**Background**

We supply complete sewer inspection systems to contractors and van fitters. Our reel and control unit are settled. We need the crawler: a self-propelled camera carrier that runs through drains and sewers on a cable and films the wall. It works in sewage and grit, is lowered by hand through manholes, and is repaired in our own workshops.

**Goals**

- Pass through round pipes from 300 mm bore. Bring the camera onto the pipe's centre in bores of 450 to 600 mm, and hold it there if power fails.
- Drive at 20 m/min or more, and tow 300 m of cable along a level pipe. Take the cable's drag as 0.4 of its weight.
- Give a lit, colour zoom picture of the whole wall. The view turns endlessly round the pipe's axis and swings at least 130° each way from straight ahead.
- Show the way back along the cable.
- Be traceable from the street with standard locators at 512 Hz and 33 kHz.

**Constraints**

- Cable, given: 6.5 mm across, six conductors and a screen, 45 g/m, 14 ohms for the 300 m supply loop, breaking load 4.4 kN. The crawler's end must outlast the cable.
- Supply, given: 120 V DC, rated 200 W. The reel's stop button cuts it.
- A dead crawler must come out by its cable.
- IP68, to 10 m of water.
- No more than 17 kg ready to run.
- Parts that wear on the pipe are changed by a gloved hand, without tools. The camera and the means of raising it come off as units for repair.
- 300 a year, at a works cost of €9,000 or less each.

**Design reasoning**

## What the pipe and the cable ask

- **Tow:** 300 m × 45 g/m is 13.5 kg, so the drag is 0.4 × 132 = 53 N.
- **Cable breaking:** 4.4 kN at the tail.
- **Hand on the camera:** I assume 150 N, pressed down at the tilt axis.
- **Water:** 1 bar on every cover and window.
- **Height:** with the wheels below, a 600 mm bore puts the axles 213 mm under the pipe's centre. The lowered camera is 91 mm above them, so it must rise 122 mm.

## Layout

| Question | Chosen | Alternative | Why it loses |
|---|---|---|---|
| Running gear | Six wheels | Two tracks | Grit packs between belt and pulleys, and a belt is hard to change in gloves |
| Drive | One gearmotor a side, geared to three axles | A motor for each end wheel | Two drives, each reaching 115.5 mm from the middle, already fill the 232 mm bay; four also double motors, clutches and bridges against the cost aim |
| Raising | Parallel arm and links | Telescopic mast | The lowered camera axis is 35 mm above the deck; 122 mm of travel needs about four nested stages, all sliding in grit |
| Holding | Worm | Motor brake | A brake adds a part and still leaves the gearhead's play at the camera |

The end wheels are 135 mm across and bring the width to 250 mm. The middle wheels are 84 mm and sit inboard, with 4 mm to the large tyres. They hang 25.5 mm clear of a flat floor but 13 mm below the belly, so an edge meets driven rubber before it meets the body.

## Driving six wheels from two motors

Both motors lie end to end in a bay 30 mm wide. Each drives its middle axle through a 2:1 bevel pair; two idlers pass the motion to the end axles. Gears of module 1 with 45 teeth give 45 mm centres, hence the 90 mm axle pitch.

With gearheads of 70:1, a side gives 2.52 N m rated and 4.9 N m peak. At a 67.5 mm radius, two sides pull 75 N rated against the 53 N needed. If one end wheel takes a side's peak, its gear tooth sees 4.9 / 0.0225 = 218 N, or about 91 MPa in bending on a 6 mm face. Case-hardened steel takes that.

The tooth clutch carries 4 N m before the bevel pair, so 8 N m at the axle. It opens without power, which lets a dead crawler roll.

The axle bearings' centres are only 11 mm apart. With all 15 kg on two wheels, 74 N at the tyre's shoulder puts about 585 N on the outer 6902, against some 2.2 kN static capacity.

## Wheels that a glove can change

Three rounded lobes on the hub carry the torque; three sprung pins only hold the wheel on. Pressing the button in the hub draws the pins in by 45° ramps. The pins are bronze, because stainless pins could seize in the stainless hub.

## Raising the camera and keeping it there

The arm and links are 190 mm long and rise to 71°, which lifts the camera 180 mm and keeps it level. Head, lamp, carrier and arm need about 6 N m when level. Two 100 N gas struts act at 22 mm and give 4.4 N m of it; the drive is rated 9 N m. At its 14 N m peak the worm wheel's tooth sees 14 / 0.0165 = 850 N. The worm's lead angle is 4.8°, small enough to hold without power while friction at the teeth stays above about 0.08.

The 150 N hand acts 190 mm ahead of the carrier's pivot, and arm and links are 15 mm apart when level. Each link therefore takes 150 × 190 / 15 / 2 = 950 N in compression. Its 13 × 3.04 mm section buckles at about 1.6 kN.

## A head that looks backwards

The fork turns endlessly on a fixed shank, with a slip ring inside. The camera swings between the cheeks by 145° each way; a pin stops it at 148°. If the whole 1.5 kg head hung 20 mm off an axis, that would take 0.29 N m. The drives give 0.5 N m in rotation and 0.4 N m in tilt.

Forty LEDs ring the lens, and two 3 W lamps stand above the carrier. A second camera in the tail looks back.

## A tail meant to outlast its cable

The cable pulls on a hinged swivel between two cheeks. Four M4 screws, 15 mm above and below the hinge pin, take 1.1 kN each in a level pull, plus a little prying. The four M2.5 screws of the socket also take 1.1 kN each and would yield near 1.5 kN. They are the tightest place in the metal. A pull 5° to the side adds 4.4 kN × sin 5° × 76 / 20 / 2 = 0.7 kN to two of them, which is too much.

## Materials and processes at 300 a year

Dies for the large housings would burden 300 crawlers a year, and their seats would still need machining. The cost aim therefore favours milling.

| Pieces | Material | Process | What it asks of the shape |
|---|---|---|---|
| Chassis, deck, nose, arm, carrier, fork | Aluminium 6061-T6 | Milled, hard anodised | Rounded pocket corners: 6.5 mm in the 42 mm deep bay |
| Wheel cores; tyres | 6061-T6; natural rubber | Turned and milled; moulded on | Straight ribs that leave the mould along the axle |
| Side plates, hubs, swivel, socket | Stainless 303 | Milled or turned | Plain bores and open slots |
| Rails, links, belly plate | Stainless 304 | Laser cut | One 3.04 mm sheet; bearing holes finished afterwards |
| Axles, tie rods, strut pins | Stainless 420 | Turned, hardened | Ground journals and spigots where fits matter |
| Axle gears, idlers | 16MnCr5 | Hobbed, case-hardened | Ground bores |
| Lock pins | Phosphor bronze | Turned, milled | Ramps open to the side |
| Coil cover | Acetal | Milled | Lets the locating signal out |

Motors, clutches, bevel pairs, worm set, struts, bearings, slip ring, converter and optics are bought.

## Power and leads

All loads at peak would take 5.2 A at 36 V, or 187 W. With converter loss that is about 207 W, which would draw 2.4 A from the reel, more than its 200 W allow. The controller therefore caps all loads together at 3.7 A, or 133 W. With converter loss that is about 148 W, which draws 1.5 A and drops 21 V in the cable. A converter under the deck holds the motors at a steady 36 V all the same.

The cable's wires pass through the hollow hinge pin to the converter and the main board. One lead runs from nose to arm; another hangs in a bow from arm to carrier.

## Assembly and service

Motors enter from the belly. Axles and gears enter from the sides, and the side plates close over them. Board and leads go in from above before the deck. The lift is built apart, slides onto two studs and into a socket, and is held by two screws and a quarter-turn lock. A second lock holds the head.

## Check against the brief

| Target | Verdict |
|---|---|
| 300 mm bore | Met; 25 mm spare above the lamp |
| Centred, 450 to 600 mm | Met; about 382 to 709 mm |
| Holds without power | To be tested under vibration; if it creeps, the lift motor needs a brake too |
| 20 m/min | Met; in 300 mm the tyre rides on its outer edge at 49 mm radius, where 457°/s gives 23.4, which leaves room for worn tyres. Gearheads of 100:1 would pull 107 N rated, but give only 16.4 there |
| Tow 300 m | Torque met if the crawler's own rolling drag stays under 75 − 53 = 22 N, to be measured; tyres need a grip of 53 / 147 = 0.36, to be tested on greasy pipe, and another tread or rubber if they slip |
| Endless turn, 130° swing | Met; 145° |
| Lit zoom picture, rear view | Fitted; light in 600 mm to be tested |
| Locating signal | To be tested; the metal deck leaves the coil 6.2 of its 10 mH at 33 kHz, and a weak signal would mean setting it higher |
| Outlasts the cable | Metal parts met with the pull in line. Missed with a sideways pull: the socket needs an upright hinge, or larger screws set wider. The potted cable end is to be tested |
| 120 V, 200 W | Met; about 160 W at the reel at rated drive torque, with the cable's loss, and about 178 W at the controller's cap of 3.7 A. Without the cap, all peaks together would take 120 V × 2.4 A = 288 W; it costs peak pull |
| Dead recovery | With the camera lowered, clutches open; drag to be tested. Missed with the camera raised: the worm keeps it up, so a narrower pipe behind could trap it. A slip clutch between worm wheel and pivot shaft, set just above the motor's 14 N m, and a sloping back on the lamp must let the cable's pull fold the arm. The clutch's room is to be worked out and may thicken the arm; so is the shape of that back, since a pipe's edge that lies below the lamp misses the slope |
| IP68, 10 m | To be tested |
| Sewage | Corrosion not shown; 303 and 420 resist chlorides less than 316, so exposed pieces must be tested, and changed where they pit |
| 17 kg | Met by estimate; 15 kg |
| Gloved wheel change | No tools; thumb force, about 18 N, to be tested |
| Units come off | Met; for the lift, the rear wheels come off first |
| €9,000 | Not costed; two drives, no casting dies and bought gear sets serve it, but milling and bought units must be priced at 300 a year before release |

These weak spots stay open:

- With power off, the open clutches leave the crawler hanging on its cable on a slope. Whether the reel can hold it there is a question to the buyer, not yet answered.
- The cable hinge swings to 68° under the lowered lift, but only 52° under the raised one. With the cable straight up a manhole, the bend guard must take the other 22° or 38°; the cable's bend there is to be worked out.
- A 150 N hand on the lowered camera loads the worm wheel to about twice its motor peak, so the crawler must be carried by its body. Someone will still grab the camera: the slip clutch must then yield before the worm wheel's teeth do, and a stop just past 71°, to be placed together with the clutch, must spare the leads when the arm is pulled up.
- A drive held at peak may overheat its bridge, so the controller must limit that time, which is to be worked out.

The model that follows doesn't have the slip clutch, the stop, the lamp's sloping back and the stronger socket joint yet. Before release all four must be in, and a crawler must be lifted by its camera, dragged with the camera raised into a narrower pipe, timed in 300 mm, and its peak power measured at the reel.

design.py (build123d, millimetres) builds the pieces and their assembly, and ends with product, the parts list, where each made piece names the folder of its shop programs. Its other words: bodies: what moves as one, the first standing still; joins: how the copies of a body hold; joints: a tree, each at 0 in the pose drawn; stops: copies that meet at the end of a range; loops: pins that close a linkage; couples: gears, screws, belts and cables; followers: pushed along until they touch; rolls: how it runs on the floor; springs: their two ends; cables: drawn only; order: each copy with the way it comes from, and how far; show: about six seconds of the product at work; along: threaded on before the wire is fixed; yearly: how many are made in a year; spec: the ratings, loads, sizes and flows of such a product; drives: what moves each axis; tools: tool points with their payload. Part 1 of 4:

FILE: design.py
"""Six-wheel sewer inspection crawler with lift, pan-and-tilt camera and twin lamp."""

import math

from build123d import *


# ---------------------------------------------------------------- sizes
# Body. Its origin is the middle of the middle axles; the crawler faces -Y, and its left side is +X.
WHEEL_D, MIDDLE_WHEEL_D, RIBS = 135, 84, 24
AXLE_HEIGHT = WHEEL_D / 2
PITCH = 90
BODY_X, BODY_Y, BELLY, TOP = 30.5, 120, -29, 56
TOP_BEVEL = 4.5
DECK_Z, DECK_FRONT, DECK_REAR = 46, -68, 114
DECK_SCREWS = [(x, y) for x in (-27.5, 27.5) for y in (-58, -14, 22, 58, 92)]
BAY_X, BAY_Y, BAY_ROOF, BAY_CORNER = 15, 116, 16.5, 6.5  # motor bay, open to the belly
ROOM_X, ROOM_FRONT, ROOM_REAR, ROOM_FLOOR = 20.5, -62, 96, 21.5  # board room, open to the deck
WEB_WINDOWS = (-55, 89)  # the motors' leads rise through these
PLATE = 3.04  # stock sheet of rails, links and belly plate
BELLY_X = 25
CORD, CORD_GROOVE, CORD_DEPTH, CORD_OFFSET = 1.5, 2, 1.15, 2  # O-ring cord under each cover
GASKET, GASKET_GAP = 0.5, 0.4  # flat rubber as cut and as squeezed
FINE_CORD, FINE_GROOVE, FINE_DEPTH = 1, 1.3, 0.75  # the thin O-rings of lamp, arm lid, lens hood and hubs
SOCKET_Z, PLUG_D, PLUG_LENGTH, LOCK_AT = 31, 26, 28, 22  # camera socket in the body's nose
PLUG_RING, WAIST_D, WAIST = -3, 18, (-17, -6)  # the O-ring seals 2.5 before home and sweeps its air into the waist: 0.4 bar, 21 N on the hand
LOCK_Y, LOCK_SEAT, LOCK_PLATE, LOCK_RECESS, LOCK_SHEET = LOCK_AT - BODY_Y, 19, (43, 33), 2, 2.28
LOCK_BORE, LOCK_FLANGE, LOCK_HEAD = 21, 4, 19  # the flange lies under the plate
LOCK_STEM, LOCK_BLADE, KEYHOLE_FLOOR = 8, 4, 10  # the blade and its keyhole in each plug
LOCK_SCREWS = [(x, y) for x in (-12.5, 12.5) for y in (-12.5, 12.5)]
CONTACT_D, CONTACT_LENGTH, CONTACT_LUG = 12, 8, (2.5, 7, 3)  # insert of every plug and socket; width, reach and length of the lug that clocks it
PORT_Y, PORT_COVER, PORT_SCREW_X = -45, 45, 19.5  # accessory port under the round cover
PORT_SOCKET, PORT_VALVE = (-5, PORT_Y), (8, PORT_Y)
COIL_AT, COIL_SCREW, COIL_COVER, COIL_ROUND = (-18, 57), 25, (13, 4.2), 3  # locating coil under the long cover
COIL, COIL_Z, COIL_BED, COIL_WIRE = (7, 30), 55.5, (9, 42), 18  # it stands half out of the deck, whose metal leaves it 6.2 of its 10 mH at 33 kHz
STUD_AT = (-36, 51)
BAR_AT, BAR_D, BAR_FLAT, BAR_SCREW_X, BAR_RECESS = (105, 53), 12, 4, 6, (19, 1.5)
REAR_Z, REAR_WINDOW_X, REAR_WIRE, REAR_THICK = 42.5, 19.5, (16, 40), 12.4
REAR_RING = 17  # bore of the O-ring behind each rear window
EYE_RIM, SCALLOP_R, REAR_BEVEL = 11.4, 21, 5.5  # rear block and lamp face are bevelled round their windows, and scalloped between them
MAIN_BOARD, MAIN_BOARD_Y, BOARD, SPACER = (40, 130), 19, 1.6, 5
MAIN_HOLES = [(x, y) for x in (-13.5, 13.5) for y in (-61, -14, 61)]
BRICK, BRICK_AT = (36.8, 57.9, 12.7), (1, 15)  # quarter-brick converter under the deck, which takes its heat
BRICK_HOLES = [(x, y) for x in (-13.1, 13.1) for y in (-23.6, 23.6)]
EARTH_AT = (-13, 90)  # its seat is masked in anodising

# Drive of one side, in the side's own frame: X along the body, Y up, Z outward from the middle
MODULE, TEETH, GEAR_WIDTH = 1, 45, 6
STATIONS, IDLERS = (-PITCH, 0, PITCH), (-PITCH / 2, PITCH / 2)
SCREW_STEP = PITCH / 4
SIDE_SCREWS = [(k * SCREW_STEP, z * SCREW_STEP) for k in (-5, -3, -1, 1, 3, 5) for z in (-1, 1)]
BELLY_SCREWS = [(x, k * SCREW_STEP) for x in (-20.5, 20.5) for k in (-5, -3, -1, 1, 3, 5)]
GEAR_ROOM_R, GEAR_FLOOR, GEAR_ROOF, GEAR_FACE = 24.2, 22.8, 29.6, 23.3
AXLE_BEARING, OUTER_SEAT, COLLAR, END_FLOAT = 7, 27, 0.8, 0.2  # width of both bearings, and where the outer one begins
INNER_SEAT = GEAR_FLOOR - AXLE_BEARING + END_FLOAT  # the inner one is pressed up to its gear's shoulder, and floats in the chassis
SIDE_FACE, SIDE_BOSS, SIDE_PLATE, SIDE_BEVEL, BOSS_SCREW = 33.5, 37.4, (236, 56), 1.2, 16
JOURNAL_END, JOURNAL_LEAD = 38.1, 0.5  # the journal runs on into the hub, 1 past the seal's outer lip with the axle pushed in
AXLE_D, JOURNAL_D, GEAR_HUB_D, CROWN_BORE, AXLE_START, AXLE_END, IDLER_PIN = 12, 15, 20, 10, 15.3, 46.8, 8
KEY, GEAR_KEY, HUB_KEY = 4, (21.1, 10), (42.7, 8)  # DIN 6885; middle and length of each
CROWN_TEETH, PINION_TEETH, BEVEL_FACE, MOTOR_OFFSET = 30, 15, 5, 1.5
CRADLE, PINION_SEAT, PINION_D, PINION_FLATS = (16, 38.5), 27, 8, 6
CLUTCH_D, CLUTCH_AT, CLUTCH_COIL, MOTOR_FACE, MOTOR_LENGTH, MOTOR_PCD = 24, 28, (33, 41), 43.5, 72, 17
CRADLE_SCREWS, CRADLE_DOWEL = [(x, z) for x in (-11.5, 11.5) for z in (19.5, 28.5)], 22
MOTOR_FLANGE_SCREWS = [(MOTOR_OFFSET + x, y) for x in (-12.2, 12.2) for y in (-11.5, 11.5)]

# Quick-change hub, along its own axis from its back
HUB_BACK, HUB_LENGTH, HUB_D, HUB_FLANGE = 34.8, 20.7, 50, 5.2
HUB_GAP = 0.7  # between the recess in its back and the side plate's boss, so that it runs free with the axle pushed in
LOBE_TIP, LOBE_FLAT, LOBE_END = 23.2, 19.4, 15
HUB_FRONT, CAP_SEAT, CUP_ROOM_R, CUP_FLOOR, HUB_BOSS, HUB_BOSS_R, HUB_STEP = 17.6, 15.6, 16.4, 6.3, 15.4, 9.8, 12
HUB_COVER_R, HUB_COVER, WIPING_DEPTH = 11.1, 2.4, 0.85  # the O-rings of cap and cover are squeezed only 15 %, so that a hand moves them
PIN_ANGLES, PIN_LEAN, PIN_FOOT, PIN_D = (60, 180, 300), 25, (9, 6.6), 5
PIN_GAP, PIN_TRAVEL, PIN_LENGTH, PIN_HOLLOW, PIN_WEB = 2.6, 2.1, 13.6, 9, 3.6
RAMP_AT, RAMP_LEAN, CUP_PUSH = 7, 45, 2.6  # a pressure angle of 20 degrees; the pins go in 1.95 and free the wheel at 1.5
SKIRT = (13.1, 16.1)
SPRING_D, SPRING_WIRE, SPRING_COILS, SPRING_FREE = 2.6, 0.35, 18, 18.5  # 4.4 N on a locked pin: the button takes 18 N, and comes back with 8
SOCKET_SHOULDER = 10.4  # the lock pins spring out behind this face of the wheel
TYRE_INNER, TYRE_SHOULDER, TYRE_OUTER, CORE_R, NECK_R = 24.7, 71.7, 90.2, 44, 28

# Tail
HINGE_Y, HINGE_Z, SWIVEL, SWIVEL_LENGTH, TAIL_PIN_D, TAIL_PIN_X = 143, 9, 26, 27, 16, 19
TAIL_PIN_END, TAIL_PIN_STEP = 14, -9  # its closed right journal, and the shoulder that stops it in the swivel
CHEEK_X, CHEEK_TOP, CHEEK_SEAT, CHEEK_THREAD = 13.3, 29.5, 12, 9.1
CHEEK_SCREWS, CHEEK_DOWEL = [(18.5, -6), (18.5, 24)], (26, -16)  # in line with the pin's pull: 1.3 kN each when the tether breaks
CHEEK_WIRE, TAIL_WIRE, TAIL_WIRE_D, TAIL_STOP = (23.5, HINGE_Z), (12, 28), 5, (125.5, 7)  # the wires leave the cheek, and enter the board room
TAIL_SPOT, TAIL_WIRE_DEPTH = (6.5, 3.5), 36  # that slanted hole starts on a spot face, which lies inside the cheek's O-ring
FLANGE_SCREWS = [(x, y) for x in (-10, 10) for y in (-10, 10)]
GABLE, GABLE_START, DETENT_AT = 16.5, 14, (0, -13.2)  # ridge of swivel and socket flange, and the sprung pin in it that locks the plug's nut
DETENT_D, DETENT_OVER, DETENT_LENGTH, DETENT_BALL, DETENT_STROKE = 4, 0.08, 9, 3, 0.9  # its thin drawn sleeve is oversize, and yields to its hole
NUT_D, NUT_RIM, NUT_NOTCHES, NUT_NOTCH, NUT_FLUTE = 30, -10.6, 12, (2.55, 0.9), (6.6, 1, -5)  # a notch's width and depth; a flute's diameter, depth and end
TETHER_D, SOCKET_LENGTH = 6.5, 20
TETHER_FLAT, TETHER_KEY, NUT_BITE = 6.9, 4, 7  # the shells' flats meet 7.8 before the plug is home, the nut bites at 7, the pins at 4.5

# Lift
LIFT_ANGLE, LIFT_TOP, LINK_LENGTH = 48, 71, 190
ARM_PIVOT, LINK_PIVOT, TIE_AT, STRUT_FOOT = (134, 81), (77, 66), (96, 66), (119, 64.5)
NOSE_X, NOSE_FRONT, NOSE_BOTTOM, NOSE_TOP = 37.5, -147, -13, 67
SHIELD, SHIELD_TOP, SHIELD_SEAT, SHIELD_PROUD = (41, 65), 57, -142, 1.5
SHIELD_SCREWS = [(k * x, z) for x, z in ((9, 4), (17, 49)) for k in (-1, 1)]  # from behind; they draw the shield home, metal to metal
NOSE_GLAND, NOSE_GLAND_Y, NOSE_WELL_Y, WELL_CAP_D = (11.5, 60.5), -129.5, -138, 7
PLUG_DOWEL, PLUG_DOWEL_D = 9.7, 2  # it clocks the lift's plug in the nose
RAIL_X, RAIL_FRONT, RAIL_TOP, RAIL_BOTTOM, HOOK = 34.4, -140, 66, 41, 33
RAIL_SCREWS = [(-130, 31), (-130, 45), (-130, 59)]
LINK_X, LINK_WIDTH, LINK_PIN, LINK_EYE = 24.5, 13, 8, 9
TIE_D, TIE_SPIGOT, TIE_END, TIE_WASHER = 10, 6, RAIL_X + PLATE - 0.24, 0.8  # a ground spigot at each end sits in the rail's reamed hole
ARM_X, ARM_UNDER, ARM_TOP, ARM_HEEL, BARREL_R = 19, -6, 37.4, 25.5, 21.5  # the barrel passes over the cross bar when the lift slides off
ARM_ROOM, ARM_ROOM_X, ARM_FLOOR, LID, LID_THICK = (25, 171), 13.5, 2, (22, 177), 3
LID_SCREW_X, LID_STATIONS = 16.3, (26, 62, 99, 135, 170)
LID_SCREWS = [(k * LID_SCREW_X, -s) for k in (-1, 1) for s in LID_STATIONS]
ARM_CORNER, LID_BOSS, LID_CORD = 4.1, 3.4, 0.75  # radii of the room's corners and of its wall round a screw; from that wall to the middle of the lid's O-ring
STRUT_HEAD, STRUT_X, STRUT_COLLAR = (78, 25), 26.7, 5.6
WORM_MODULE, WORM_TEETH, WORM_D, WORM_BACKLASH = 1.5, 22, 18, 0.03  # one start; 850 N and 120 MPa on one tooth at the lift's peak
WORM_HEIGHT, WORM_LEAD = (WORM_MODULE * WORM_TEETH + WORM_D) / 2, math.pi * WORM_MODULE
WORM_SPAN, WORM_BEARING, WORM_PLUG_D, WORM_THREAD, WHEEL_HUB, WHEEL_WIDTH = 13.5, 7, 24, 5.5, 7.5, 14
BUSH_D, BUSH_STEP = 39, 1.7  # the step clears the worm
PIVOT_D, PIVOT_SQUARE, COUPLING, COUPLING_SCREWS = 12, 9, (24.7, 39.5), (28, 35.5)
BRACKET, BRACKET_SCREWS = (28, 40, 43), [(-8.3, -33.5), (8.3, -33.5)]  # foot, back and face of the motor bracket
JUNCTION_AT, JUNCTION, JUNCTION_SCREW = (-5, -130), (27, 22, 12.6), 9.5
LIFT_BOARD, LIFT_BOARD_AT, LIFT_HOLES = (25, 48), -146, [(8.3, 20), (-8.3, -19)]
LID_VALVE = -125

# Carrier and lamp. The carrier's origin is the middle of the face that the head bears on.
CARRIER_X, CARRIER_BODY, CARRIER_REAR, CARRIER_UNDER, CARRIER_TOP, ROOF = 23.5, 54, 99, -21, 28, 23.5
CARRIER_ARM = (90, -10)
CARRIER_LINK = tuple(c - a + b for c, a, b in zip(CARRIER_ARM, ARM_PIVOT, LINK_PIVOT))
CARRIER_WELL, CARRIER_WELL_FLOOR = 43, -6
FOOT_FRONT, FOOT_SCREWS, LAMP_SCREWS, LAMP_WIRE = 34, [(-17, 39), (17, 39)], [(-12, 87), (12, 87)], 71  # the lead's gland hangs from the roof under the lamp's wire hole
LAMP_SCREW_SINK = 6.4  # the lamp comes off from above
KEEPER, KEEPER_SCREWS = (38, 23.4), [(-14.5, 0), (14.5, 0)]  # the plate over the head's lock
LAMP_AT, LAMP, LAMP_BEVEL, LAMP_SILL, LAMP_FACE = (45, 33), (72, 98, 32), 6, 7, 5.5
LAMP_EYE, LAMP_LED, GLASS_D, GLASS = (21, 19.8), 11.6, 20, 2
FACE_BEVEL, FACE_CORNER, FACE_RIM_X = 4.6, 4, 22.5

# Head, in its own frame: Z forward from the carrier, X along the tilt axis, Y up
ROLL, TILT, TILT_RANGE = 24, 28, 145
TILT_AT, FORK_D, FORK_X, FORK_Y, FORK_REAR, FORK_WEB, FORK_GAP = 100, 81, 32.5, 36, 14, 51, 22.5
CHEEK_R, COVER, COVER_REAR, COVER_ROUND = 21.5, 8, 20, 6
HEAD_ROOM_D, HEAD_ROOM_STEP, HEAD_ROOM_END, HEAD_WALL = 60, 30, 48, 26
CONE_SCREWS = [(x, y) for x in (-19, 19) for y in (-29, 29)]
FINE, FINE_PINION, FINE_WIDTH = 0.5, 18, 3.5  # module of the head's gears
PINION_BORE, PINION_FLAT = 3.04, 1.02
SUN_TEETH, TILT_IDLER_TEETH, TILT_TEETH = 68, 42, 58
ROLL_MOTOR_Y = FINE * (SUN_TEETH + FINE_PINION) / 2
TILT_IDLER_2 = TILT_AT - FINE * (TILT_TEETH + TILT_IDLER_TEETH) / 2
TILT_IDLERS = (TILT_IDLER_2 - FINE * TILT_IDLER_TEETH, TILT_IDLER_2)
TILT_MOTOR_Z = TILT_IDLERS[0] - FINE * (TILT_IDLER_TEETH + FINE_PINION) / 2
TRAIN_FLOOR, TRAIN_GEARS, TRAIN_ROOF, TRAIN_R, TRAIN_REAR = 30.5, 30.9, 34.7, 15.5, 46.5
POST_RELIEF, POST_RING = 0.2, 0.8  # a cover seats on its rim alone, clear of the posts; room of the O-ring on each post
MOTOR_PLATE, HEAD_SPACER, SMALL_MOTOR_SCREW = (18, 21), 6, 6
SUN_HUB, SUN_SEAT = (13.2, MOTOR_PLATE[0]), 15.6  # the sun gear's hub is the spacer between the inner rings of the rotation bearings
PLATE_SCREWS = [(24 * math.cos(math.radians(a)), 24 * math.sin(math.radians(a))) for a in (30, 150, 210, 330)]
HEAD_VALVE_Z, HEAD_VALVE_SINK, HEAD_VALVE_WALL = 40, 3, 27  # sunk into the fork's underside
TRUNNION_D, TRUNNION_FLAT, TRUNNION_FLOAT = 9, 3.7, 0.1  # their ends in the camera
TRUNNION_PLAY = 0.02  # in their bearings, for the retaining compound
TILT_PIN, TILT_LUG = 8.5, (10, 3.8)  # pin in the tilt gear and lug in the cover: they meet 148 degrees each way

# Camera, from the tilt axis
CAMERA_R, CAMERA_X, CAMERA_BACK, CAMERA_JOINT, CAMERA_FACE = 33, 22, -38, 24, 36
CAMERA_ROOM, CAMERA_FLOOR, ZOOM, ZOOM_X = (35, 43), -33, (31, 41, 56), 1.5
ZOOM_SCREWS = [(ZOOM_X, -13), (ZOOM_X, 13)]
FLUTES = (-30, -10, 10, 30)
BEZEL_R, BEZEL_FLOOR, WINDOW_SEAT, HOOD_D, HOOD_STEM, HOOD_FRONT = 32.5, 31, 34, 31, 26, 41
WINDOW_BORE, HOOD_RING = 26.2, 34.9  # an O-ring on the hood's stem seals in the LED window's bore
BEZEL_SCREWS, BEZEL_SCREW_SEAT = [(x, y) for x in (-10, 10) for y in (-25, 25)], 8  # from behind, so that the glazed front comes off whole
LASER_Y, LED_BOARD, REFLECTOR = 25, 1, 1.5
LED_PORTS = [(x, y) for x in (-11.5, 11.5) for y in (-14, 14)]  # room for the LED board's resistors and lead
LED_RINGS = [(17.7, range(0, 360, 15)), (23.3, (47, 60, 73, 107, 120, 133, 227, 240, 253, 287, 300, 313)), (26.6, (66.5, 113.5, 246.5, 293.5))]
LEDS = [(r * math.cos(math.radians(a)), r * math.sin(math.radians(a)), a) for r, angles in LED_RINGS for a in angles]

# Sockets on the boards, each in its board's frame
MAIN_SOCKETS = {"inlet": (0, 59.5), "tether": (12.5, 43), "nose": (1, -61), "port": (-11, -51), "left motor": (-10, 51), "left clutch": (-6.5, 43), "right motor": (9, -51), "right clutch": (6, -43.5),
                "coil": (-15, 43), "rear camera": (14.5, 51), "rear light": (2, 43)}
LIFT_SOCKETS = {"nose": (-4, 20), "carrier": (-4, 13.5), "motor": (-5.5, 6.5)}
HEAD_SOCKETS = {"slip ring": (-9, -0.5), "camera": (-19.5, 0), "rotation motor": (-13.5, 17), "tilt motor": (-9, -12)}

# Standard parts
THREAD = {2: 0.4, 2.5: 0.45, 3: 0.5, 4: 0.7, 5: 0.8, 6: 1, 8: 1.25}
CLEAR = {2: 2.4, 2.5: 2.9, 3: 3.4, 4: 4.5, 5: 5.5}
CAP_HEAD = {2: 3.8, 2.5: 4.5, 3: 5.5, 4: 7}
WIRE_BUSH = (5, 7, 3.5)  # lines the holes that wires turn through
PRESS, SHAFT_PRESS = 0.012, 0.009  # how much a bearing's seat is tight: N7 in a housing and m5 on a gear; k5 on an 8 mm shaft and m5 on an axle
SLIDE = 0.012  # how much it is loose: H7 round the axles' outer rings, whose load stands still
BEARINGS = {"708": (8, 22, 7), "30/8": (8, 22, 11), "6800": (10, 19, 5), "6802": (15, 24, 5), "6804": (20, 32, 7), "6902": (15, 28, 7)}


# ---------------------------------------------------------------- ways of drawing
def sin(a):
    return math.sin(math.radians(a))


def cos(a):
    return math.cos(math.radians(a))


def polar(r, a):
    return r * cos(a), r * sin(a)


def on(face, level, points=((0, 0),)):
    """Places on the face that looks along an axis, at that level; points give the other two coordinates, in the order x, y, z."""
    turn = {"+X": (0, 90, 0), "-X": (0, -90, 0), "+Y": (-90, 0, 0), "-Y": (90, 0, 0), "+Z": (0, 0, 0), "-Z": (180, 0, 0)}[face]
    k = "XYZ".index(face[1])
    return [Pos(*p[:k], level, *p[k:]) * Rot(*turn) for p in points]


def turned(profile):
    """The solid of a closed (radius, z) profile about Z."""
    return Solid.revolve(Face(Wire.make_polygon([(r, 0, z) for r, z in profile])), 360, Axis.Z)


def spin(*profile):
    """Revolves a (radius, z) profile about Z into the part in hand."""
    add(turned(profile))


def cut(places, *profile):
    """Sinks a round hole at each place: (diameter, depth) from the mouth down."""
    steps = [(d / 2, -depth) for d, depth in profile]
    with Locations(*places):
        add(turned([(0, steps[0][1]), *steps, *([(0, steps[-1][1])] if steps[-1][0] else [])]), mode=Mode.SUBTRACT)


def drill(places, d, depth):
    cut(places, (d, 0), (d, depth))


def seat(places, d, depth, *below, lead=0.4):
    """A bore with a lead-in and a flat shoulder."""
    cut(places, (d + 2 * lead, 0), (d, lead), (d, depth), *below)


def tap(places, m, depth, through=False, flat=False):
    """A metric thread; a blind one is drilled two pitches deeper, and ends in the drill's point or flat."""
    core, end = m - THREAD[m], depth + 2 * THREAD[m]
    cut(places, (m, 0), (m, depth), *([] if through else [(core, depth), (core, end), (0, end if flat else end + 0.3 * core)]))


def countersink(places, m, depth):
    """For ISO 10642."""
    cut(places, (2.24 * m, 0), (CLEAR[m], (2.24 * m - CLEAR[m]) / 2), (CLEAR[m], depth))


def counterbore(places, m, head, depth):
    """For ISO 4762."""
    cut(places, (CAP_HEAD[m] + 0.5, 0), (CAP_HEAD[m] + 0.5, head), (CLEAR[m], head), (CLEAR[m], depth))


def belt(*circles):
    """The face inside a taut line round circles (x, y, radius), anticlockwise; a negative radius lies outside, 0 is a corner."""
    runs = []
    for (x0, y0, r0), (x1, y1, r1) in zip(circles, circles[1:] + circles[:1]):
        a = math.atan2(y1 - y0, x1 - x0) - math.asin(max(-1, min(1, round((r1 - r0) / math.hypot(x1 - x0, y1 - y0), 12)))) - math.pi / 2
        runs.append((Vector(x0 + r0 * math.cos(a), y0 + r0 * math.sin(a)), Vector(x1 + r1 * math.cos(a), y1 + r1 * math.sin(a)), a))
    edges = []
    for (x, y, r), (_, arrive, a0), (leave, end, a1) in zip(circles, runs[-1:] + runs, runs):
        if r:
            half = a0 + ((a1 - a0) % math.tau if r > 0 else -((a0 - a1) % math.tau)) / 2
            edges.append(Edge.make_three_point_arc(arrive, (x + r * math.cos(half), y + r * math.sin(half)), leave))
        if (end - leave).length > 1e-4:
            edges.append(Edge.make_line(leave, end))
    return Face(Wire(edges))


def rounded(*corners):
    """The face of an anticlockwise polygon whose corners (x, y, radius) are rounded."""
    circles = []
    for before, (x, y, r), after in zip(corners[-1:] + corners, corners, corners[1:] + corners[:1]):
        u, v = (Vector(p[0] - x, p[1] - y).normalized() for p in (before, after))
        centre = Vector(x, y) + (u + v).normalized() * (r / sin(u.get_angle(v) / 2)) if r else Vector(x, y)
        circles.append((centre.X, centre.Y, r if v.cross(u).Z > 0 else -r))
    return belt(*circles)


def oblong(x0, x1, y0, y1, r):
    return rounded((x0, y0, r), (x1, y0, r), (x1, y1, r), (x0, y1, r))


def mirrored(*half):
    """Corners of the +X half, from the bottom up, and their mirror images."""
    return (*half, *((-x, y, r) for x, y, r in reversed(half)))


def pad(face, plane, low, high, mode=Mode.ADD):
    """Extrudes a flat outline between two levels of a plane."""
    add(Solid.extrude(plane.offset(low) * face, plane.z_dir * (high - low)), mode=mode)


def pocket(face, plane, low, high):
    pad(face, plane, low, high, Mode.SUBTRACT)


def flat_in(bore, flat, low, high, toward=0):
    """Fills one side of a bore along Z, so that it fits a shaft with a flat."""
    with BuildSketch(mode=Mode.PRIVATE) as segment:
        Circle(bore / 2)
        with Locations(polar(flat + bore / 2, toward)):
            Rectangle(bore, bore, mode=Mode.INTERSECT)
    pad(segment.sketch.face(), Plane.XY, low, high)


def with_flat(d, flat, corner=0.0):
    """A circle with one flat, toward +X."""
    with BuildSketch(mode=Mode.PRIVATE) as section:
        Circle(d / 2)
        with Locations((flat + d / 2, 0)):
            Rectangle(d, d, mode=Mode.SUBTRACT)
        if corner:
            fillet(vertices().group_by(Axis.X)[-1], corner)
    return section.sketch.face()


def groove(line, plane, low, offset=CORD_OFFSET, width=CORD_GROOVE, depth=CORD_DEPTH):
    """The groove for an O-ring cord along line(offset)."""
    outer, inner = (line(offset + k * width / 2) for k in (1, -1))
    pocket(Face(outer.outer_wire(), [inner.outer_wire()]), plane, low, low + depth)


def gear_outline(module, teeth, backlash, addendum=1.0):
    """Involute teeth of 20 degrees, one of them on +X."""
    pitch = module * teeth / 2
    base, root, tip = pitch * cos(20), pitch - 1.25 * module, pitch + addendum * module
    start = max(base, root)
    flank = [(r, half_tooth(r, pitch, (math.pi * module / 2 - backlash) / 2)) for r in (start, (start + tip) / 2, tip)]
    edges = []
    for k in range(teeth):
        a, b = 360 * k / teeth, 360 * (k + 1) / teeth
        up, down = [polar(r, a - h) for r, h in flank], [polar(r, a + h) for r, h in flank[::-1]]
        feet = [polar(root, a - flank[0][1]), polar(root, a + flank[0][1]), polar(root, b - flank[0][1])]
        edges += [Edge.make_three_point_arc(*up), Edge.make_three_point_arc(up[2], polar(tip, a), down[0]), Edge.make_three_point_arc(*down)]
        edges += [Edge.make_line(feet[0], up[0]), Edge.make_line(down[2], feet[1])] if root < base else []
        edges.append(Edge.make_line(feet[1], feet[2]))
    return Face(Wire(edges))


def half_tooth(r, pitch, half):
    """Half the angle that an involute tooth takes at radius r."""
    involute = lambda radius: math.tan(a := math.acos(min(1, pitch * cos(20) / radius))) - a
    return math.degrees(half / pitch + involute(pitch) - involute(r))


def meshed(angle, teeth, mate, toward):
    """The angle of a gear that lies in direction 'toward' from its mate, which has a tooth at 'angle'."""
    return toward + 180 + ((toward - angle) * teeth + 180) / mate


ACROSS = Plane(origin=(0, 0, 0), x_dir=(1, 0, 0), z_dir=(0, -1, 0))  # x and z; its levels are -y
LENGTHWISE = Plane.YZ  # y and z; its levels are x


# ---------------------------------------------------------------- body
def bay_line(more):
    return oblong(-BAY_X - more, BAY_X + more, -BAY_Y - more, BAY_Y + more, BAY_CORNER + more)


def room_line(more):
    return oblong(-ROOM_X - more, ROOM_X + more, ROOM_FRONT - more, ROOM_REAR + more, BAY_CORNER + more)


def gear_line(more):
    """The room of one side's five gears, waisted at the plate's screws."""
    r = GEAR_ROOM_R + more
    waist = r - math.hypot(SCREW_STEP, SCREW_STEP)
    lower = [(k * SCREW_STEP, -SCREW_STEP, waist) if k % 2 else (k * SCREW_STEP, 0, r) for k in range(-4, 4)]
    return belt(*lower, *((-x, -y, radius) for x, y, radius in lower))


def body_section(bottom):
    return rounded(*mirrored((BODY_X, bottom, 0), (BODY_X, TOP - TOP_BEVEL, 0), (BODY_X - TOP_BEVEL, TOP, 0)))


def make_chassis():
    sides = [LENGTHWISE, Plane(origin=(0, 0, 0), x_dir=(0, -1, 0), z_dir=(-1, 0, 0))]
    belly = BELLY + PLATE
    with BuildPart() as chassis:
        pad(body_section(BELLY), ACROSS, -BODY_Y, BODY_Y)
        # Deck seat and board room
        pocket(oblong(-BODY_X, BODY_X, DECK_FRONT, DECK_REAR, 0), Plane.XY, DECK_Z, TOP)
        pocket(room_line(0), Plane.XY, ROOM_FLOOR, DECK_Z)
        groove(room_line, Plane.XY, DECK_Z - CORD_DEPTH)
        tap(on("+Z", DECK_Z, DECK_SCREWS + [(k * BAR_SCREW_X, BAR_AT[0]) for k in (-1, 1)]), 3, 6)
        tap(on("+Z", ROOM_FLOOR, [(x, y + MAIN_BOARD_Y) for x, y in MAIN_HOLES]), 2.5, ROOM_FLOOR - BAY_ROOF, through=True)
        countersink(on("+Z", ROOM_FLOOR, [(x, k * y) for x, y in CRADLE_SCREWS for k in (-1, 1)]), 3, ROOM_FLOOR - BAY_ROOF)
        drill(on("+Z", ROOM_FLOOR, [(0, k * CRADLE_DOWEL) for k in (-1, 1)]), 4.02, ROOM_FLOOR - BAY_ROOF)
        drill(on("+Z", ROOM_FLOOR, [(0, y) for y in WEB_WINDOWS]), 11, ROOM_FLOOR - BAY_ROOF)
        tap(on("+Z", ROOM_FLOOR, [EARTH_AT]), 2.5, ROOM_FLOOR - BAY_ROOF, through=True)
        # Belly seat and motor bay
        pocket(oblong(-BELLY_X, BELLY_X, -BODY_Y, BODY_Y, 0), Plane.XY, BELLY, belly)
        pocket(bay_line(0), Plane.XY, belly, BAY_ROOF)
        groove(bay_line, Plane.XY, belly)
        tap(on("-Z", belly, BELLY_SCREWS), 3, 5.8)
        # Gear rooms
        for side, face, way in zip(sides, ("+X", "-X"), (1, -1)):
            pocket(gear_line(0), side, GEAR_FLOOR, BODY_X)
            groove(gear_line, side, BODY_X - CORD_DEPTH)
            seat(on(face, way * GEAR_FLOOR, [(y, 0) for y in STATIONS]), 32 + SLIDE, AXLE_BEARING, (28, AXLE_BEARING), (28, GEAR_FLOOR - BAY_X))
            seat(on(face, way * GEAR_FLOOR, [(y, 0) for y in IDLERS]), IDLER_PIN - 0.03, GEAR_FLOOR - BAY_X)
            tap(on(face, way * BODY_X, SIDE_SCREWS), 3, 5.8)
            drill(on(face, way * BODY_X, [BAR_AT]), *BAR_RECESS)
        # Camera socket and its lock
        seat(on("-Y", -BODY_Y, [(0, SOCKET_Z)]), PLUG_D, PLUG_LENGTH + 0.2, *contact_seat(PLUG_LENGTH + 0.2), (8, BODY_Y + ROOM_FRONT), lead=0.8)
        contact_keyway(ACROSS.offset(BODY_Y - PLUG_LENGTH - 0.2).location * Pos(0, SOCKET_Z))
        pocket(lock_outline(0.1).moved(Pos(0, LOCK_Y)), Plane.XY, TOP - LOCK_RECESS, TOP)
        lock_seat(Pos(0, LOCK_Y, TOP - LOCK_RECESS))
        tap(on("+Z", TOP - LOCK_RECESS, [(x, y + LOCK_Y) for x, y in LOCK_SCREWS]), 2.5, 4.8)
        # Tail face
        tap(on("+Y", BODY_Y, [(k * x, z) for x, z in CHEEK_SCREWS for k in (-1, 1)]), 4, CHEEK_THREAD)
        seat(on("+Y", BODY_Y, [(k * CHEEK_DOWEL[0], CHEEK_DOWEL[1]) for k in (-1, 1)]), 3.98, 4, lead=0.3)
        tap(on("+Y", BODY_Y, [(0, REAR_Z)]), 4, 7)
        mouth, inward = tail_way()
        spot_d, spot_depth = TAIL_SPOT
        cut([Plane(mouth, z_dir=-inward).location], (spot_d, -spot_depth), (spot_d, spot_depth), (TAIL_WIRE_D, spot_depth), (TAIL_WIRE_D, TAIL_WIRE_DEPTH))
        drill(on("+Y", BODY_Y, [(k * REAR_WIRE[0], REAR_WIRE[1]) for k in (-1, 1)]), 5, BODY_Y - ROOM_REAR + BAY_CORNER)
    return chassis.part


def tail_way():
    """Mouth and direction of the slanted hole from the left cheek up into the board room."""
    mouth = Vector(CHEEK_WIRE[0], BODY_Y, CHEEK_WIRE[1])
    return mouth, (Vector(TAIL_WIRE[0], ROOM_REAR, TAIL_WIRE[1]) - mouth).normalized()


def contact_seat(depth):
    """The seat of a contact insert in the floor of a bore, and the start of the wire hole behind it."""
    return (CONTACT_D + 0.05, depth), (CONTACT_D + 0.05, depth + CONTACT_LENGTH), (8, depth + CONTACT_LENGTH)


def contact_lug(more):
    r = CONTACT_LUG[0] / 2
    return belt((0, r - CONTACT_LUG[1], r + more), (0, 0, r + more))


def contact_keyway(mouth):
    """For an insert's lug, toward -Y of a place that looks out of the seat."""
    pocket(contact_lug(0.025), Plane(mouth), -CONTACT_LUG[2], 0)


def lock_seat(mouth):
    """The bore of a camera lock, from the seat of its plate down into the socket."""
    seat([mouth], LOCK_BORE, LOCK_FLANGE, (LOCK_STEM, LOCK_FLANGE), (LOCK_STEM, LOCK_FLANGE + LOCK_SEAT - KEYHOLE_FLOOR), lead=0.6)


def make_deck():
    stud_y, stud_z = STUD_AT
    bar_y, bar_z = BAR_AT
    with BuildPart() as deck:
        pad(body_section(DECK_Z), ACROSS, -DECK_REAR + 0.1, -DECK_FRONT - 0.1)
        # The bevels stop short of the studs
        with Locations((0, stud_y, TOP - TOP_BEVEL)):
            Box(2 * BODY_X, 24, TOP_BEVEL, align=(Align.CENTER, Align.CENTER, Align.MIN))
        for k, face in ((-1, "-X"), (1, "+X")):
            cut(on("+Z", TOP, [(k * BODY_X, stud_y + end) for end in (-12, 12)]), (2 * TOP_BEVEL, 0), (0, TOP_BEVEL))
            tap(on(face, k * BODY_X, [(stud_y, stud_z)]), 5, 8)
            drill(on(face, k * BODY_X, [BAR_AT]), *BAR_RECESS)
        cut(on("+Z", TOP, DECK_SCREWS), (6.5, 0), (6.5, 5), (CLEAR[3], 5), (CLEAR[3], TOP - DECK_Z))
        # Bed of the cross bar
        pocket(oblong(-BODY_X, BODY_X, bar_y - BAR_D / 2 - 0.1, bar_y + BAR_D / 2 + 0.1, 0), Plane.XY, bar_z - BAR_FLAT, TOP)
        drill(on("+Z", TOP, [(k * BAR_SCREW_X, bar_y) for k in (-1, 1)]), CLEAR[3], TOP - DECK_Z)
        # Accessory port, with the body's fill valve
        cut(on("+Z", TOP, [PORT_SOCKET]), *contact_seat(0)[:3], (8, TOP - DECK_Z))
        contact_keyway(Pos(*PORT_SOCKET, TOP))
        cut(on("+Z", TOP, [PORT_VALVE]), (9, 0), (9, 3), (5, 3), (5, TOP - DECK_Z))
        groove(lambda more: port_line(more).moved(Pos(0, PORT_Y)), Plane.XY, TOP - CORD_DEPTH)
        tap(on("+Z", TOP, [(k * PORT_SCREW_X, PORT_Y) for k in (-1, 1)]), 3, 6.3)
        tap(on("-Z", DECK_Z, [(x + BRICK_AT[0], y + BRICK_AT[1]) for x, y in BRICK_HOLES]), 3, 4.3)
        # Bed of the locating coil; its potting also seals the wire hole
        x, y = COIL_AT
        pocket(key_outline(*COIL_BED).moved(Pos(x, y)), Plane.XY, COIL_Z - COIL[0] / 2, TOP)
        drill(on("+Z", TOP, [(x, y + COIL_WIRE)]), 3, TOP - DECK_Z)
        tap(on("+Z", TOP, [(x, y + k * COIL_SCREW) for k in (-1, 1)]), 2.5, 5.8)
    return deck.part


def port_line(more):
    return Face(Wire.make_circle(13.5 + more))


def make_belly_plate():
    with BuildPart() as plate:
        with BuildSketch():
            RectangleRounded(2 * BELLY_X - 0.6, 2 * BODY_Y - 0.6, 2)
        extrude(amount=PLATE)
        countersink(on("-Z", 0, BELLY_SCREWS), 3, PLATE)
    return plate.part


def make_side_plate():
    """Drawn where it sits in the side's frame."""
    axles, idlers = [(x, 0) for x in STATIONS], [(x, 0) for x in IDLERS]
    with BuildPart() as plate:
        with BuildSketch(Plane.XY.offset(BODY_X)):
            Rectangle(*SIDE_PLATE)
            chamfer(vertices(), 2)
        extrude(amount=SIDE_FACE - BODY_X)
        chamfer(faces().sort_by(Axis.Z)[-1].edges(), SIDE_BEVEL)
        with Locations(*axles):
            spin((0, OUTER_SEAT), (16, OUTER_SEAT), (16, BODY_X), (21.5, BODY_X), (21.5, SIDE_FACE + 0.7), (18.3, SIDE_BOSS), (0, SIDE_BOSS))
        with Locations(*idlers):
            spin((0, GEAR_ROOF), (8, GEAR_ROOF), (8, BODY_X), (0, BODY_X))
        seat(on("-Z", OUTER_SEAT, axles), 28 + SLIDE, AXLE_BEARING, (20, AXLE_BEARING), (20, SIDE_BOSS - OUTER_SEAT))
        seat(on("+Z", SIDE_BOSS, axles), 21, 3)
        seat(on("-Z", GEAR_ROOF, idlers), IDLER_PIN + 0.04, 2.6)  # the idler pins also locate the plate
        countersink(on("+Z", SIDE_FACE, SIDE_SCREWS), 3, SIDE_FACE - BODY_X)
        cut(boss_screws(), (4.48, 0), (2, 1.24))
        tap(boss_screws(), 2, 4.6)
    return plate.part


def boss_screws():
    """The small screw beside each seal, at the boss's outer end or, at the middle axle, toward the side's -X."""
    return on("+Z", SIDE_BOSS, [(x + math.copysign(BOSS_SCREW, x or -1), 0) for x in STATIONS])


def axle(*inner_end):
    """Stub axle, drawn where it sits along the side's Z. Its journal is hardened and ground for the outer bearing and the lip seal, which passes over the keyway untouched."""
    r, journal, collar, shoulder = AXLE_D / 2, (JOURNAL_D + SHAFT_PRESS) / 2, OUTER_SEAT - COLLAR, JOURNAL_END + JOURNAL_LEAD
    with BuildPart() as shaft:
        spin(*inner_end, (r - 0.3, AXLE_START), (r, AXLE_START + 0.3), (r, collar), (9, collar), (9, OUTER_SEAT), (journal, OUTER_SEAT), (journal, JOURNAL_END), (journal - 0.4, shoulder),
             (r, shoulder), (r, AXLE_END - 0.5), (r - 0.5, AXLE_END), (0, AXLE_END))
        for middle, length in (GEAR_KEY, (HUB_KEY[0] + KEY / 2, HUB_KEY[1] + KEY)):
            pocket(key_outline(KEY, length).moved(Pos(0, middle)), LENGTHWISE, r - 2.5, r + 2)
        tap(on("+Z", AXLE_END), 5, 9.9)
    return shaft.part


def key_outline(width, length):
    return belt((0, (width - length) / 2, width / 2), (0, (length - width) / 2, width / 2))


def make_end_axle():
    return axle((0, AXLE_START))


def make_middle_axle():
    r = CROWN_BORE / 2
    with BuildPart() as shaft:
        add(axle((0, 5), (r - 0.4, 5), (r, 5.4), (r, 6.4), (4, 6.4), (4, 7.5), (r, 7.5), (r, AXLE_START)))
        pocket(oblong(-r, r, 4, AXLE_START, 0), LENGTHWISE, 4, r)  # flat for the crown wheel
    return shaft.part


def make_axle_gear():
    """Its hub runs in the inner bearing, and the boss of the outer one reaches into its dish."""
    r, low, shoulder, high, floor = (GEAR_HUB_D + PRESS) / 2, GEAR_FLOOR - AXLE_BEARING, GEAR_FLOOR + END_FLOAT, GEAR_FACE + GEAR_WIDTH, OUTER_SEAT - COLLAR
    with BuildPart() as gear:
        pad(gear_outline(MODULE, TEETH, 0.08), Plane.XY, GEAR_FACE, high)
        spin((0, low), (r - 0.5, low), (r, low + 0.5), (r, shoulder), (11.6, shoulder), (11.6, GEAR_FACE), (0, GEAR_FACE))
        drill(on("+Z", high), 34, high - floor)
        seat(on("+Z", floor), AXLE_D + 0.02, floor - low, lead=0.3)
        pocket(oblong(0, AXLE_D / 2 + 1.8, -KEY / 2, KEY / 2, 0), Plane.XY, low, floor)  # DIN 6885
    return gear.part


def make_idler():
    high = GEAR_FACE + GEAR_WIDTH
    with BuildPart() as gear:
        pad(gear_outline(MODULE, TEETH, 0.08), Plane.XY, GEAR_FACE, high)
        spin((0, GEAR_FLOOR + 0.1), (9.5, GEAR_FLOOR + 0.1), (9.5, GEAR_FACE), (0, GEAR_FACE))
        seat(on("+Z", high), 12, 7, lead=0.3)
    return gear.part


def make_idler_bush():
    r, low, high = IDLER_PIN / 2 + 0.04, GEAR_FLOOR + 0.1, GEAR_ROOF - 0.1
    with BuildPart() as bush:
        spin((r, low), (5.7, low), (6.02, low + 0.5), (6.02, high), (r + 0.3, high), (r, high - 0.3))
    return bush.part


def cradle_section(top):
    return oblong(MOTOR_OFFSET - BAY_X + 0.1, MOTOR_OFFSET + BAY_X - 0.1, -15, top, 1)


def make_motor_cradle():
    """It carries the pinion's bearing, and a dowel sets the cone distance. In the drive's frame: Z along the motor from the bevel pair's apex, X inboard, Y up."""
    front, back = CRADLE
    with BuildPart() as cradle:
        pad(cradle_section(BAY_ROOF), Plane.XY, front, back)
        seat(on("-Z", front), 22 - PRESS, PINION_SEAT - front, (19, PINION_SEAT - front), (19, back - front))
        drill(on("+Z", back), CLUTCH_D + 0.1, back - CLUTCH_AT + 0.2)
        pocket(oblong(-2.6, 2.6, 0, BAY_ROOF + 3, 0), Plane.XY, CLUTCH_COIL[0], back)  # way for the clutch's lead
        tap(on("+Z", back, MOTOR_FLANGE_SCREWS), 2.5, 5.7)
        tap(on("+Y", BAY_ROOF, [(MOTOR_OFFSET + x, z) for x, z in CRADLE_SCREWS]), 3, 5.8)
        seat(on("+Y", BAY_ROOF, [(MOTOR_OFFSET, CRADLE_DOWEL)]), 3.98, 4, lead=0.3)
    return cradle.part


def make_motor_flange():
    """It holds gearmotor and clutch, whose coil centres it in the cradle."""
    front, floor = CRADLE[1], CLUTCH_COIL[1]
    with BuildPart() as flange:
        pad(cradle_section(14.2), Plane.XY, front, MOTOR_FACE)
        seat(on("-Z", front), CLUTCH_D + 0.1, floor - front, (10.02, floor - front), (10.02, MOTOR_FACE - front))
        countersink(on("-Z", floor, motor_screws()), 2, MOTOR_FACE - floor)
        drill(on("+Z", MOTOR_FACE, MOTOR_FLANGE_SCREWS), CLEAR[2.5], MOTOR_FACE - front)
    return flange.part


def motor_screws():
    return [polar(MOTOR_PCD / 2, a) for a in range(45, 360, 90)]


def lock_outline(more):
    """Straight ahead and behind, and round at both sides."""
    r, corner = LOCK_PLATE[0] / 2, 6.5
    y = LOCK_PLATE[1] / 2 - corner
    x = math.sqrt((r - corner) ** 2 - y ** 2)
    side = [(x, -y, corner + more), (0, 0, r + more), (x, y, corner + more)]
    return belt(*side, *((-x, -y, radius) for x, y, radius in side))


def make_lock_plate():
    with BuildPart() as plate:
        pad(lock_outline(-0.1), Plane.XY, 0, LOCK_SHEET)
        drill(on("+Z", LOCK_SHEET), LOCK_HEAD + 0.3, LOCK_SHEET)
        countersink(on("+Z", LOCK_SHEET, LOCK_SCREWS), 2.5, LOCK_SHEET)
    return plate.part


def keeper_outline(more):
    x, y = (size / 2 + more for size in KEEPER)
    return oblong(-x, x, -y, y, 6 + more)


def make_lock_keeper():
    with BuildPart() as plate:
        pad(keeper_outline(0), Plane.XY, 0, LOCK_SHEET)
        drill(on("+Z", LOCK_SHEET), LOCK_HEAD + 0.3, LOCK_SHEET)
        countersink(on("+Z", LOCK_SHEET, KEEPER_SCREWS), 2.5, LOCK_SHEET)
    return plate.part


def slot(top, width, depth):
    """A screwdriver slot across a head."""
    pocket(oblong(-15, 15, -width / 2, width / 2, 0), Plane.XY, top - depth, top)


def make_camera_lock():
    """A quarter-turn lock, captive under its plate and held by the drag of its O-ring. Open, its blade keys the plug as it slides in; across, it holds it."""
    tip, stem, r, head, top = KEYHOLE_FLOOR - LOCK_SEAT + 0.2, LOCK_STEM / 2 - 0.025, LOCK_BORE / 2 - 0.025, LOCK_HEAD / 2, 8.1
    with BuildPart() as lock:
        spin((0, tip), (stem - 0.3, tip), (stem, tip + 0.3), (stem, 0), (r, 0), *ring_groove(r, 1), (r, LOCK_FLANGE - 0.1), (head, LOCK_FLANGE - 0.1), (head, top - 0.8), (head - 0.8, top), (0, top))
        for k in (-1, 1):
            pocket(oblong(-5, 5, *sorted((k * (LOCK_BLADE / 2 - 0.025), k * 5)), 0), Plane.XY, tip, PLUG_D / 2 - LOCK_SEAT + 0.2)
        slot(top, 1.7, 1.8)
    return lock.part


def make_port_cover():
    half = PORT_COVER / 2
    with BuildPart() as cover:
        pad(oblong(-half, half, -half, half, 4), Plane.XY, 0, 2.5)
        chamfer(faces().sort_by(Axis.Z)[-1].edges(), 0.6)
        spin((0, 2.5), (half - 0.7, 2.5), (10, 4.8), (0, 4.8))
        drill(on("+Z", 4.8), 3.5, 0.5)
        cut(on("+Z", 4.8, [(k * PORT_SCREW_X, 0) for k in (-1, 1)]), (6.5, 0), (6.5, 2.3), (CLEAR[3], 2.3), (CLEAR[3], 4.8))
    return cover.part


def make_coil_cover():
    """Acetal, so that the locating signal gets out; the coil's upper half lies in its hollow."""
    width, height = COIL_COVER
    with BuildPart() as cover:
        pad(key_outline(width, 2 * COIL_SCREW + width), Plane.XY, 0, height)
        fillet(faces().sort_by(Axis.Z)[-1].edges(), COIL_ROUND)
        pocket(key_outline(COIL[0] + 0.2, COIL_BED[1] - 2), Plane.XY, 0, COIL_Z + COIL[0] / 2 + 0.1 - TOP)
        countersink(on("+Z", height, [(0, k * COIL_SCREW) for k in (-1, 1)]), 2.5, height)
    return cover.part


def make_stud():
    with BuildPart() as stud:
        spin((0, -6.5), (2, -6.5), (2.5, -6), (2.5, -1.3), (1.9, -1.3), (1.9, 0), (3.5, 0), (3.5, 11), (5.5, 11), (5.5, 13.2), (4.9, 13.8), (0, 13.8))
        slot(13.8, 1.3, 1.3)
    return stud.part


def make_cross_bar():
    r, half = BAR_D / 2, RAIL_X
    with BuildPart() as bar:
        spin((0, -half), (r - 0.5, -half), (r, 0.5 - half), (r, half - 0.5), (r - 0.5, half), (0, half))
        pocket(oblong(-r, r, -r - 1, -BAR_FLAT, 0), Plane.XY, -half, half)
        counterbore(on("+Y", r, [(0, k * BAR_SCREW_X) for k in (-1, 1)]), 3, 3.8, r + BAR_FLAT)
        tap(on("+Z", half) + on("-Z", -half), 5, 8.2)
    return bar.part


def rear_outline():
    low = CHEEK_TOP + 0.1
    return rounded(*mirrored((30, low, 0), (33, low + 3, 0), (33, TOP - 5, 0), (28, TOP, 0)))


def eye_block(outline, eyes, top, face, back, bevel):
    """A block for two windows side by side, from a level of its face to that of its back. The bevel follows the windows, and a scallop dips between them."""
    out = "+Y" if face > back else "-Y"
    low, high = sorted((-face, -back))
    pad(belt(*((x, z, EYE_RIM + bevel) for x, z in eyes)), ACROSS, low, high)
    chamfer(faces().sort_by(Axis.Y)[-1 if face > back else 0].edges(), bevel)
    pad(outline, ACROSS, low, high, Mode.INTERSECT)
    cut(on(out, face, [scallop_centre(top)]), (2 * (SCALLOP_R + bevel), 0), (2 * SCALLOP_R, bevel))


def scallop_centre(top):
    return 0, top + SCALLOP_R + 0.5

def make_rear_block():
    """Rear camera and its lamp. It bears on the chassis metal to metal, over an O-ring round each. Drawn where it sits on the body."""
    back, eyes = BODY_Y + REAR_THICK, [(k * REAR_WINDOW_X, REAR_Z) for k in (-1, 1)]
    with BuildPart() as block:
        eye_block(rear_outline(), eyes, TOP, back, BODY_Y, REAR_BEVEL)
        seat(on("+Y", back, eyes), GLASS_D + 0.2, GLASS + 0.8, (16.1, GLASS + 0.8), (16.1, REAR_THICK), lead=0.6)
        drill(on("-Y", BODY_Y, eyes), REAR_RING + 2 * CORD, CORD_DEPTH)
        counterbore(on("+Y", back, [(0, REAR_Z)]), 4, 5.4, REAR_THICK)
    return block.part


# ---------------------------------------------------------------- tail
def cheek(journal):
    """Drawn where the left one sits on the body, metal to metal."""
    with BuildPart() as block:
        pad(belt((BODY_Y, BELLY, 0), (BODY_Y + 3.4, BELLY, 0), (HINGE_Y, HINGE_Z, 12), (BODY_Y + 16.4, CHEEK_TOP, 0), (BODY_Y, CHEEK_TOP, 0)), LENGTHWISE, CHEEK_X, BODY_X)
        chamfer(faces().sort_by(Axis.X)[-1].edges().filter_by(Axis.Z, reverse=True), 2.2)
        seat(on("-X", CHEEK_X, [(HINGE_Y, HINGE_Z)]), journal, TAIL_PIN_X + 0.2 - CHEEK_X, lead=0.8)
        seat(on("-X", CHEEK_X, [TAIL_STOP]), 4.02, 4.9, lead=0.3)
        counterbore(on("+Y", HINGE_Y + 14, CHEEK_SCREWS), 4, HINGE_Y + 14 - BODY_Y - CHEEK_SEAT, HINGE_Y + 14 - BODY_Y)
        seat(on("-Y", BODY_Y, [CHEEK_DOWEL]), 4.02, 4.5, lead=0.3)
    return block.part


def make_left_cheek():
    """The tether's wires run through this one, inside an O-ring"""
    with BuildPart() as block:
        add(cheek(TAIL_PIN_D))
        drill(on("-X", CHEEK_X, [(HINGE_Y, HINGE_Z)]), 9, 14.2)
        cut(on("-Y", BODY_Y, [CHEEK_WIRE]), (12, 0), (12, CORD_DEPTH), (WIRE_BUSH[1], CORD_DEPTH), (WIRE_BUSH[1], HINGE_Y - BODY_Y))
    return block.part


def make_right_cheek():
    with BuildPart() as block:
        add(cheek(TAIL_PIN_END))
        mirror(about=Plane.YZ, mode=Mode.REPLACE)
    return block.part


def gable_section():
    half = SWIVEL / 2
    return rounded(*mirrored((2, -GABLE, 0), (half - 1.5, -half, 0), (half, 1.5 - half, 0), (half, half - 1, 0), (half - 1, half, 0)))


def make_swivel():
    """Z runs back along the tether from the hinge, which lies along X. Its toe meets the stop pin when it is level."""
    half, toe = SWIVEL / 2, HINGE_Z - TAIL_STOP[1] + 2
    with BuildPart() as swivel:
        pad(belt((toe + 1.5, -18.5, 1.5), (0, 0, half), (half, SWIVEL_LENGTH, 0), (-GABLE, SWIVEL_LENGTH, 0), (-GABLE, GABLE_START, 0), (-half - 3.3, GABLE_START - 3.3, -3.3), (0, 0, half),
                 (toe - 3.3, -16.3, -3.3)), LENGTHWISE, -half, half)
        pocket(Face(oblong(-SWIVEL, SWIVEL, -SWIVEL, SWIVEL, 0).outer_wire(), [gable_section().outer_wire()]), Plane.XY, GABLE_START - 3.5, SWIVEL_LENGTH)
        seat(on("+X", half), TAIL_PIN_D - 0.08, half - TAIL_PIN_STEP, (TAIL_PIN_END + 0.1, half - TAIL_PIN_STEP), (TAIL_PIN_END + 0.1, SWIVEL))
        cut(on("+Z", SWIVEL_LENGTH), (16.5, 0), (16.5, CORD_DEPTH), (10, CORD_DEPTH), (10, SWIVEL_LENGTH))
        tap(on("+Z", SWIVEL_LENGTH, FLANGE_SCREWS), 2.5, 5.8)
    return swivel.part


def ring_groove(r, low, width=CORD_GROOVE, depth=1.18):
    """Corners of an O-ring groove in a shaft of radius r, on the way up its profile."""
    return (r, low), (r - depth, low), (r - depth, low + width), (r, low + width)


def make_tail_pin():
    """Its thin end goes through the swivel first, so that neither journal is pressed; the slot there points along the wire hole."""
    r, thin, end = TAIL_PIN_D / 2 - 0.025, TAIL_PIN_END / 2 - 0.025, TAIL_PIN_X
    with BuildPart() as pin:
        spin((0, -end), (thin - 0.5, -end), (thin, 0.5 - end), *ring_groove(thin, -17), (thin, TAIL_PIN_STEP), (r - 0.3, TAIL_PIN_STEP), (r, TAIL_PIN_STEP + 0.8), *ring_groove(r, 15),
             (r, end - 0.5), (r - 0.5, end), (0, end))
        drill(on("+Z", end), 9, end + 5)
        drill(on("-X", -r - 1), WIRE_BUSH[1], r + 1)
        slot(1 - end, 1.7, 1)
    return pin.part


def make_tether_socket():
    """Z = 0 is its back; M22 x 1.5 takes the plug's nut. The crawler's dead pins stand 7.5 down its bore."""
    with BuildPart() as socket:
        pad(gable_section(), Plane.XY, 0, 3)
        spin((0, 3), (9.8, 3), (9.8, 8), (11, 8), (11, SOCKET_LENGTH - 1), (10, SOCKET_LENGTH), (0, SOCKET_LENGTH))
        seat(on("+Z", SOCKET_LENGTH), 16, TETHER_KEY, (CONTACT_D + 0.05, TETHER_KEY), (CONTACT_D + 0.05, SOCKET_LENGTH), lead=0.8)
        pocket(with_flat(15.9, TETHER_FLAT + 0.05, 1.7).moved(Rot(0, 0, 90)), Plane.XY, CONTACT_LENGTH, SOCKET_LENGTH - TETHER_KEY)
        contact_keyway(Pos(0, 0, CONTACT_LENGTH))
        drill(on("+Z", 3, FLANGE_SCREWS), CLEAR[2.5], 3)
        drill(on("+Z", 3, [DETENT_AT]), DETENT_D, 3)
    return socket.part


def make_tether_plug():
    """Z = 0 is its collar's seat on the socket. The tether's aramid is potted in its bore, and a barb holds the bend guard."""
    nose, key, r = CONTACT_LENGTH - SOCKET_LENGTH + 0.2, 0.2 - TETHER_KEY, 7.975
    with BuildPart() as plug:
        spin((0, nose), (7.55, nose), (7.85, nose + 0.3), (7.85, key), (r, key + 0.4), *ring_groove(r, -3), (r, 0), (10, 0), (10, 3), (9, 3), (9, 43), (8, 46), (5.5, 46), (5.5, 50), (6.1, 50), (6.1, 51), (5.2, 56), (0, 56))
        cut(on("-Z", nose), *contact_seat(0)[:2], (10, CONTACT_LENGTH), (10, 45), (7, 45), (7, 56 - nose))
        pocket(oblong(-r, r, TETHER_FLAT, r, 0), Plane.XY, nose, key)
        contact_keyway(Pos(0, 0, nose) * Rot(0, 180, 0))
    return plug.part


def make_plug_nut():
    """Fluted for a wet glove. Over its last half turn the detent's ball clicks through the notches in its rim, and then holds it with 0.3 N m."""
    r, (width, deep), (flute, bite, end) = NUT_D / 2, NUT_NOTCH, NUT_FLUTE
    with BuildPart() as nut:
        spin((11.3, NUT_RIM), (r - 0.5, NUT_RIM), (r, NUT_RIM + 0.5), (r, 7), (12, 12), (9.1, 12), (9.1, 3), (11.3, 3), (11.3, -1), (11, -1), (11, -NUT_BITE), (11.3, -NUT_BITE))
        with PolarLocations(0, NUT_NOTCHES):
            pocket(oblong(10, r + 1, -width / 2, width / 2, 0), Plane.XY, NUT_RIM, NUT_RIM + deep)
            pocket(Face(Wire.make_circle(flute / 2)).moved(Pos(r - bite + flute / 2, 0)), Plane.XY, end, 12)
    return nut.part


# ---------------------------------------------------------------- quick-change hub and wheels
def lobes(more):
    """The rounded triangle that drives the wheel."""
    r = 2 * LOBE_FLAT - LOBE_TIP
    return belt(*((*polar(LOBE_TIP - r, a), r + more) for a in PIN_ANGLES))


PIN_PLACES = [Rot(0, 0, a) * Pos(PIN_FOOT[0], 0, PIN_FOOT[1]) * Rot(0, 90 - PIN_LEAN, 0) for a in PIN_ANGLES]  # Z from each bore's floor outward


def make_hub():
    r, neck, floor, recess = HUB_D / 2, LOBE_FLAT - 0.2, LOBE_FLAT + 0.1 - WIPING_DEPTH, SIDE_BOSS + HUB_GAP - HUB_BACK
    journal, end = JOURNAL_END + JOURNAL_LEAD + 0.2 - HUB_BACK - recess, AXLE_END - HUB_BACK
    with BuildPart() as hub:
        pad(lobes(0), Plane.XY, HUB_FLANGE, HUB_FRONT)
        add(turned([(0, 0), (LOBE_TIP + 1, 0), (LOBE_TIP + 1, 10 - 1.3), (neck, LOBE_END + 0.2), (neck, HUB_FRONT - FINE_GROOVE), (floor, HUB_FRONT - FINE_GROOVE), (floor, HUB_FRONT), (0, HUB_FRONT)]),
            mode=Mode.INTERSECT)
        spin((22.5, 0), (r, 0), *ring_groove(r, 1.8), (r, HUB_FLANGE - 0.5), (r - 0.5, HUB_FLANGE), (0, HUB_FLANGE), (0, recess), (22.5, recess))
        # Room for the release cup, round a stepped boss
        add(turned([(0, HUB_FRONT), (0, HUB_BOSS), (HUB_BOSS_R, HUB_BOSS), (HUB_BOSS_R, HUB_STEP), (12.9, HUB_STEP), (12.9, CUP_FLOOR), (CUP_ROOM_R, CUP_FLOOR), (CUP_ROOM_R, HUB_FRONT)]), mode=Mode.SUBTRACT)
        # Room for the journal's end, bore and keyway
        drill(on("-Z", recess), JOURNAL_D + 0.2, journal)
        seat(on("-Z", recess + journal), AXLE_D + 0.03, end - recess - journal, lead=0.3)
        pocket(oblong(0, 8.8, -KEY / 2, KEY / 2, 1.25), Plane.XY, recess, end)
        countersink(on("+Z", HUB_BOSS), 5, 4)
        drill([place * Pos(0, 0, 18) for place in PIN_PLACES], PIN_D, 18)
    return hub.part
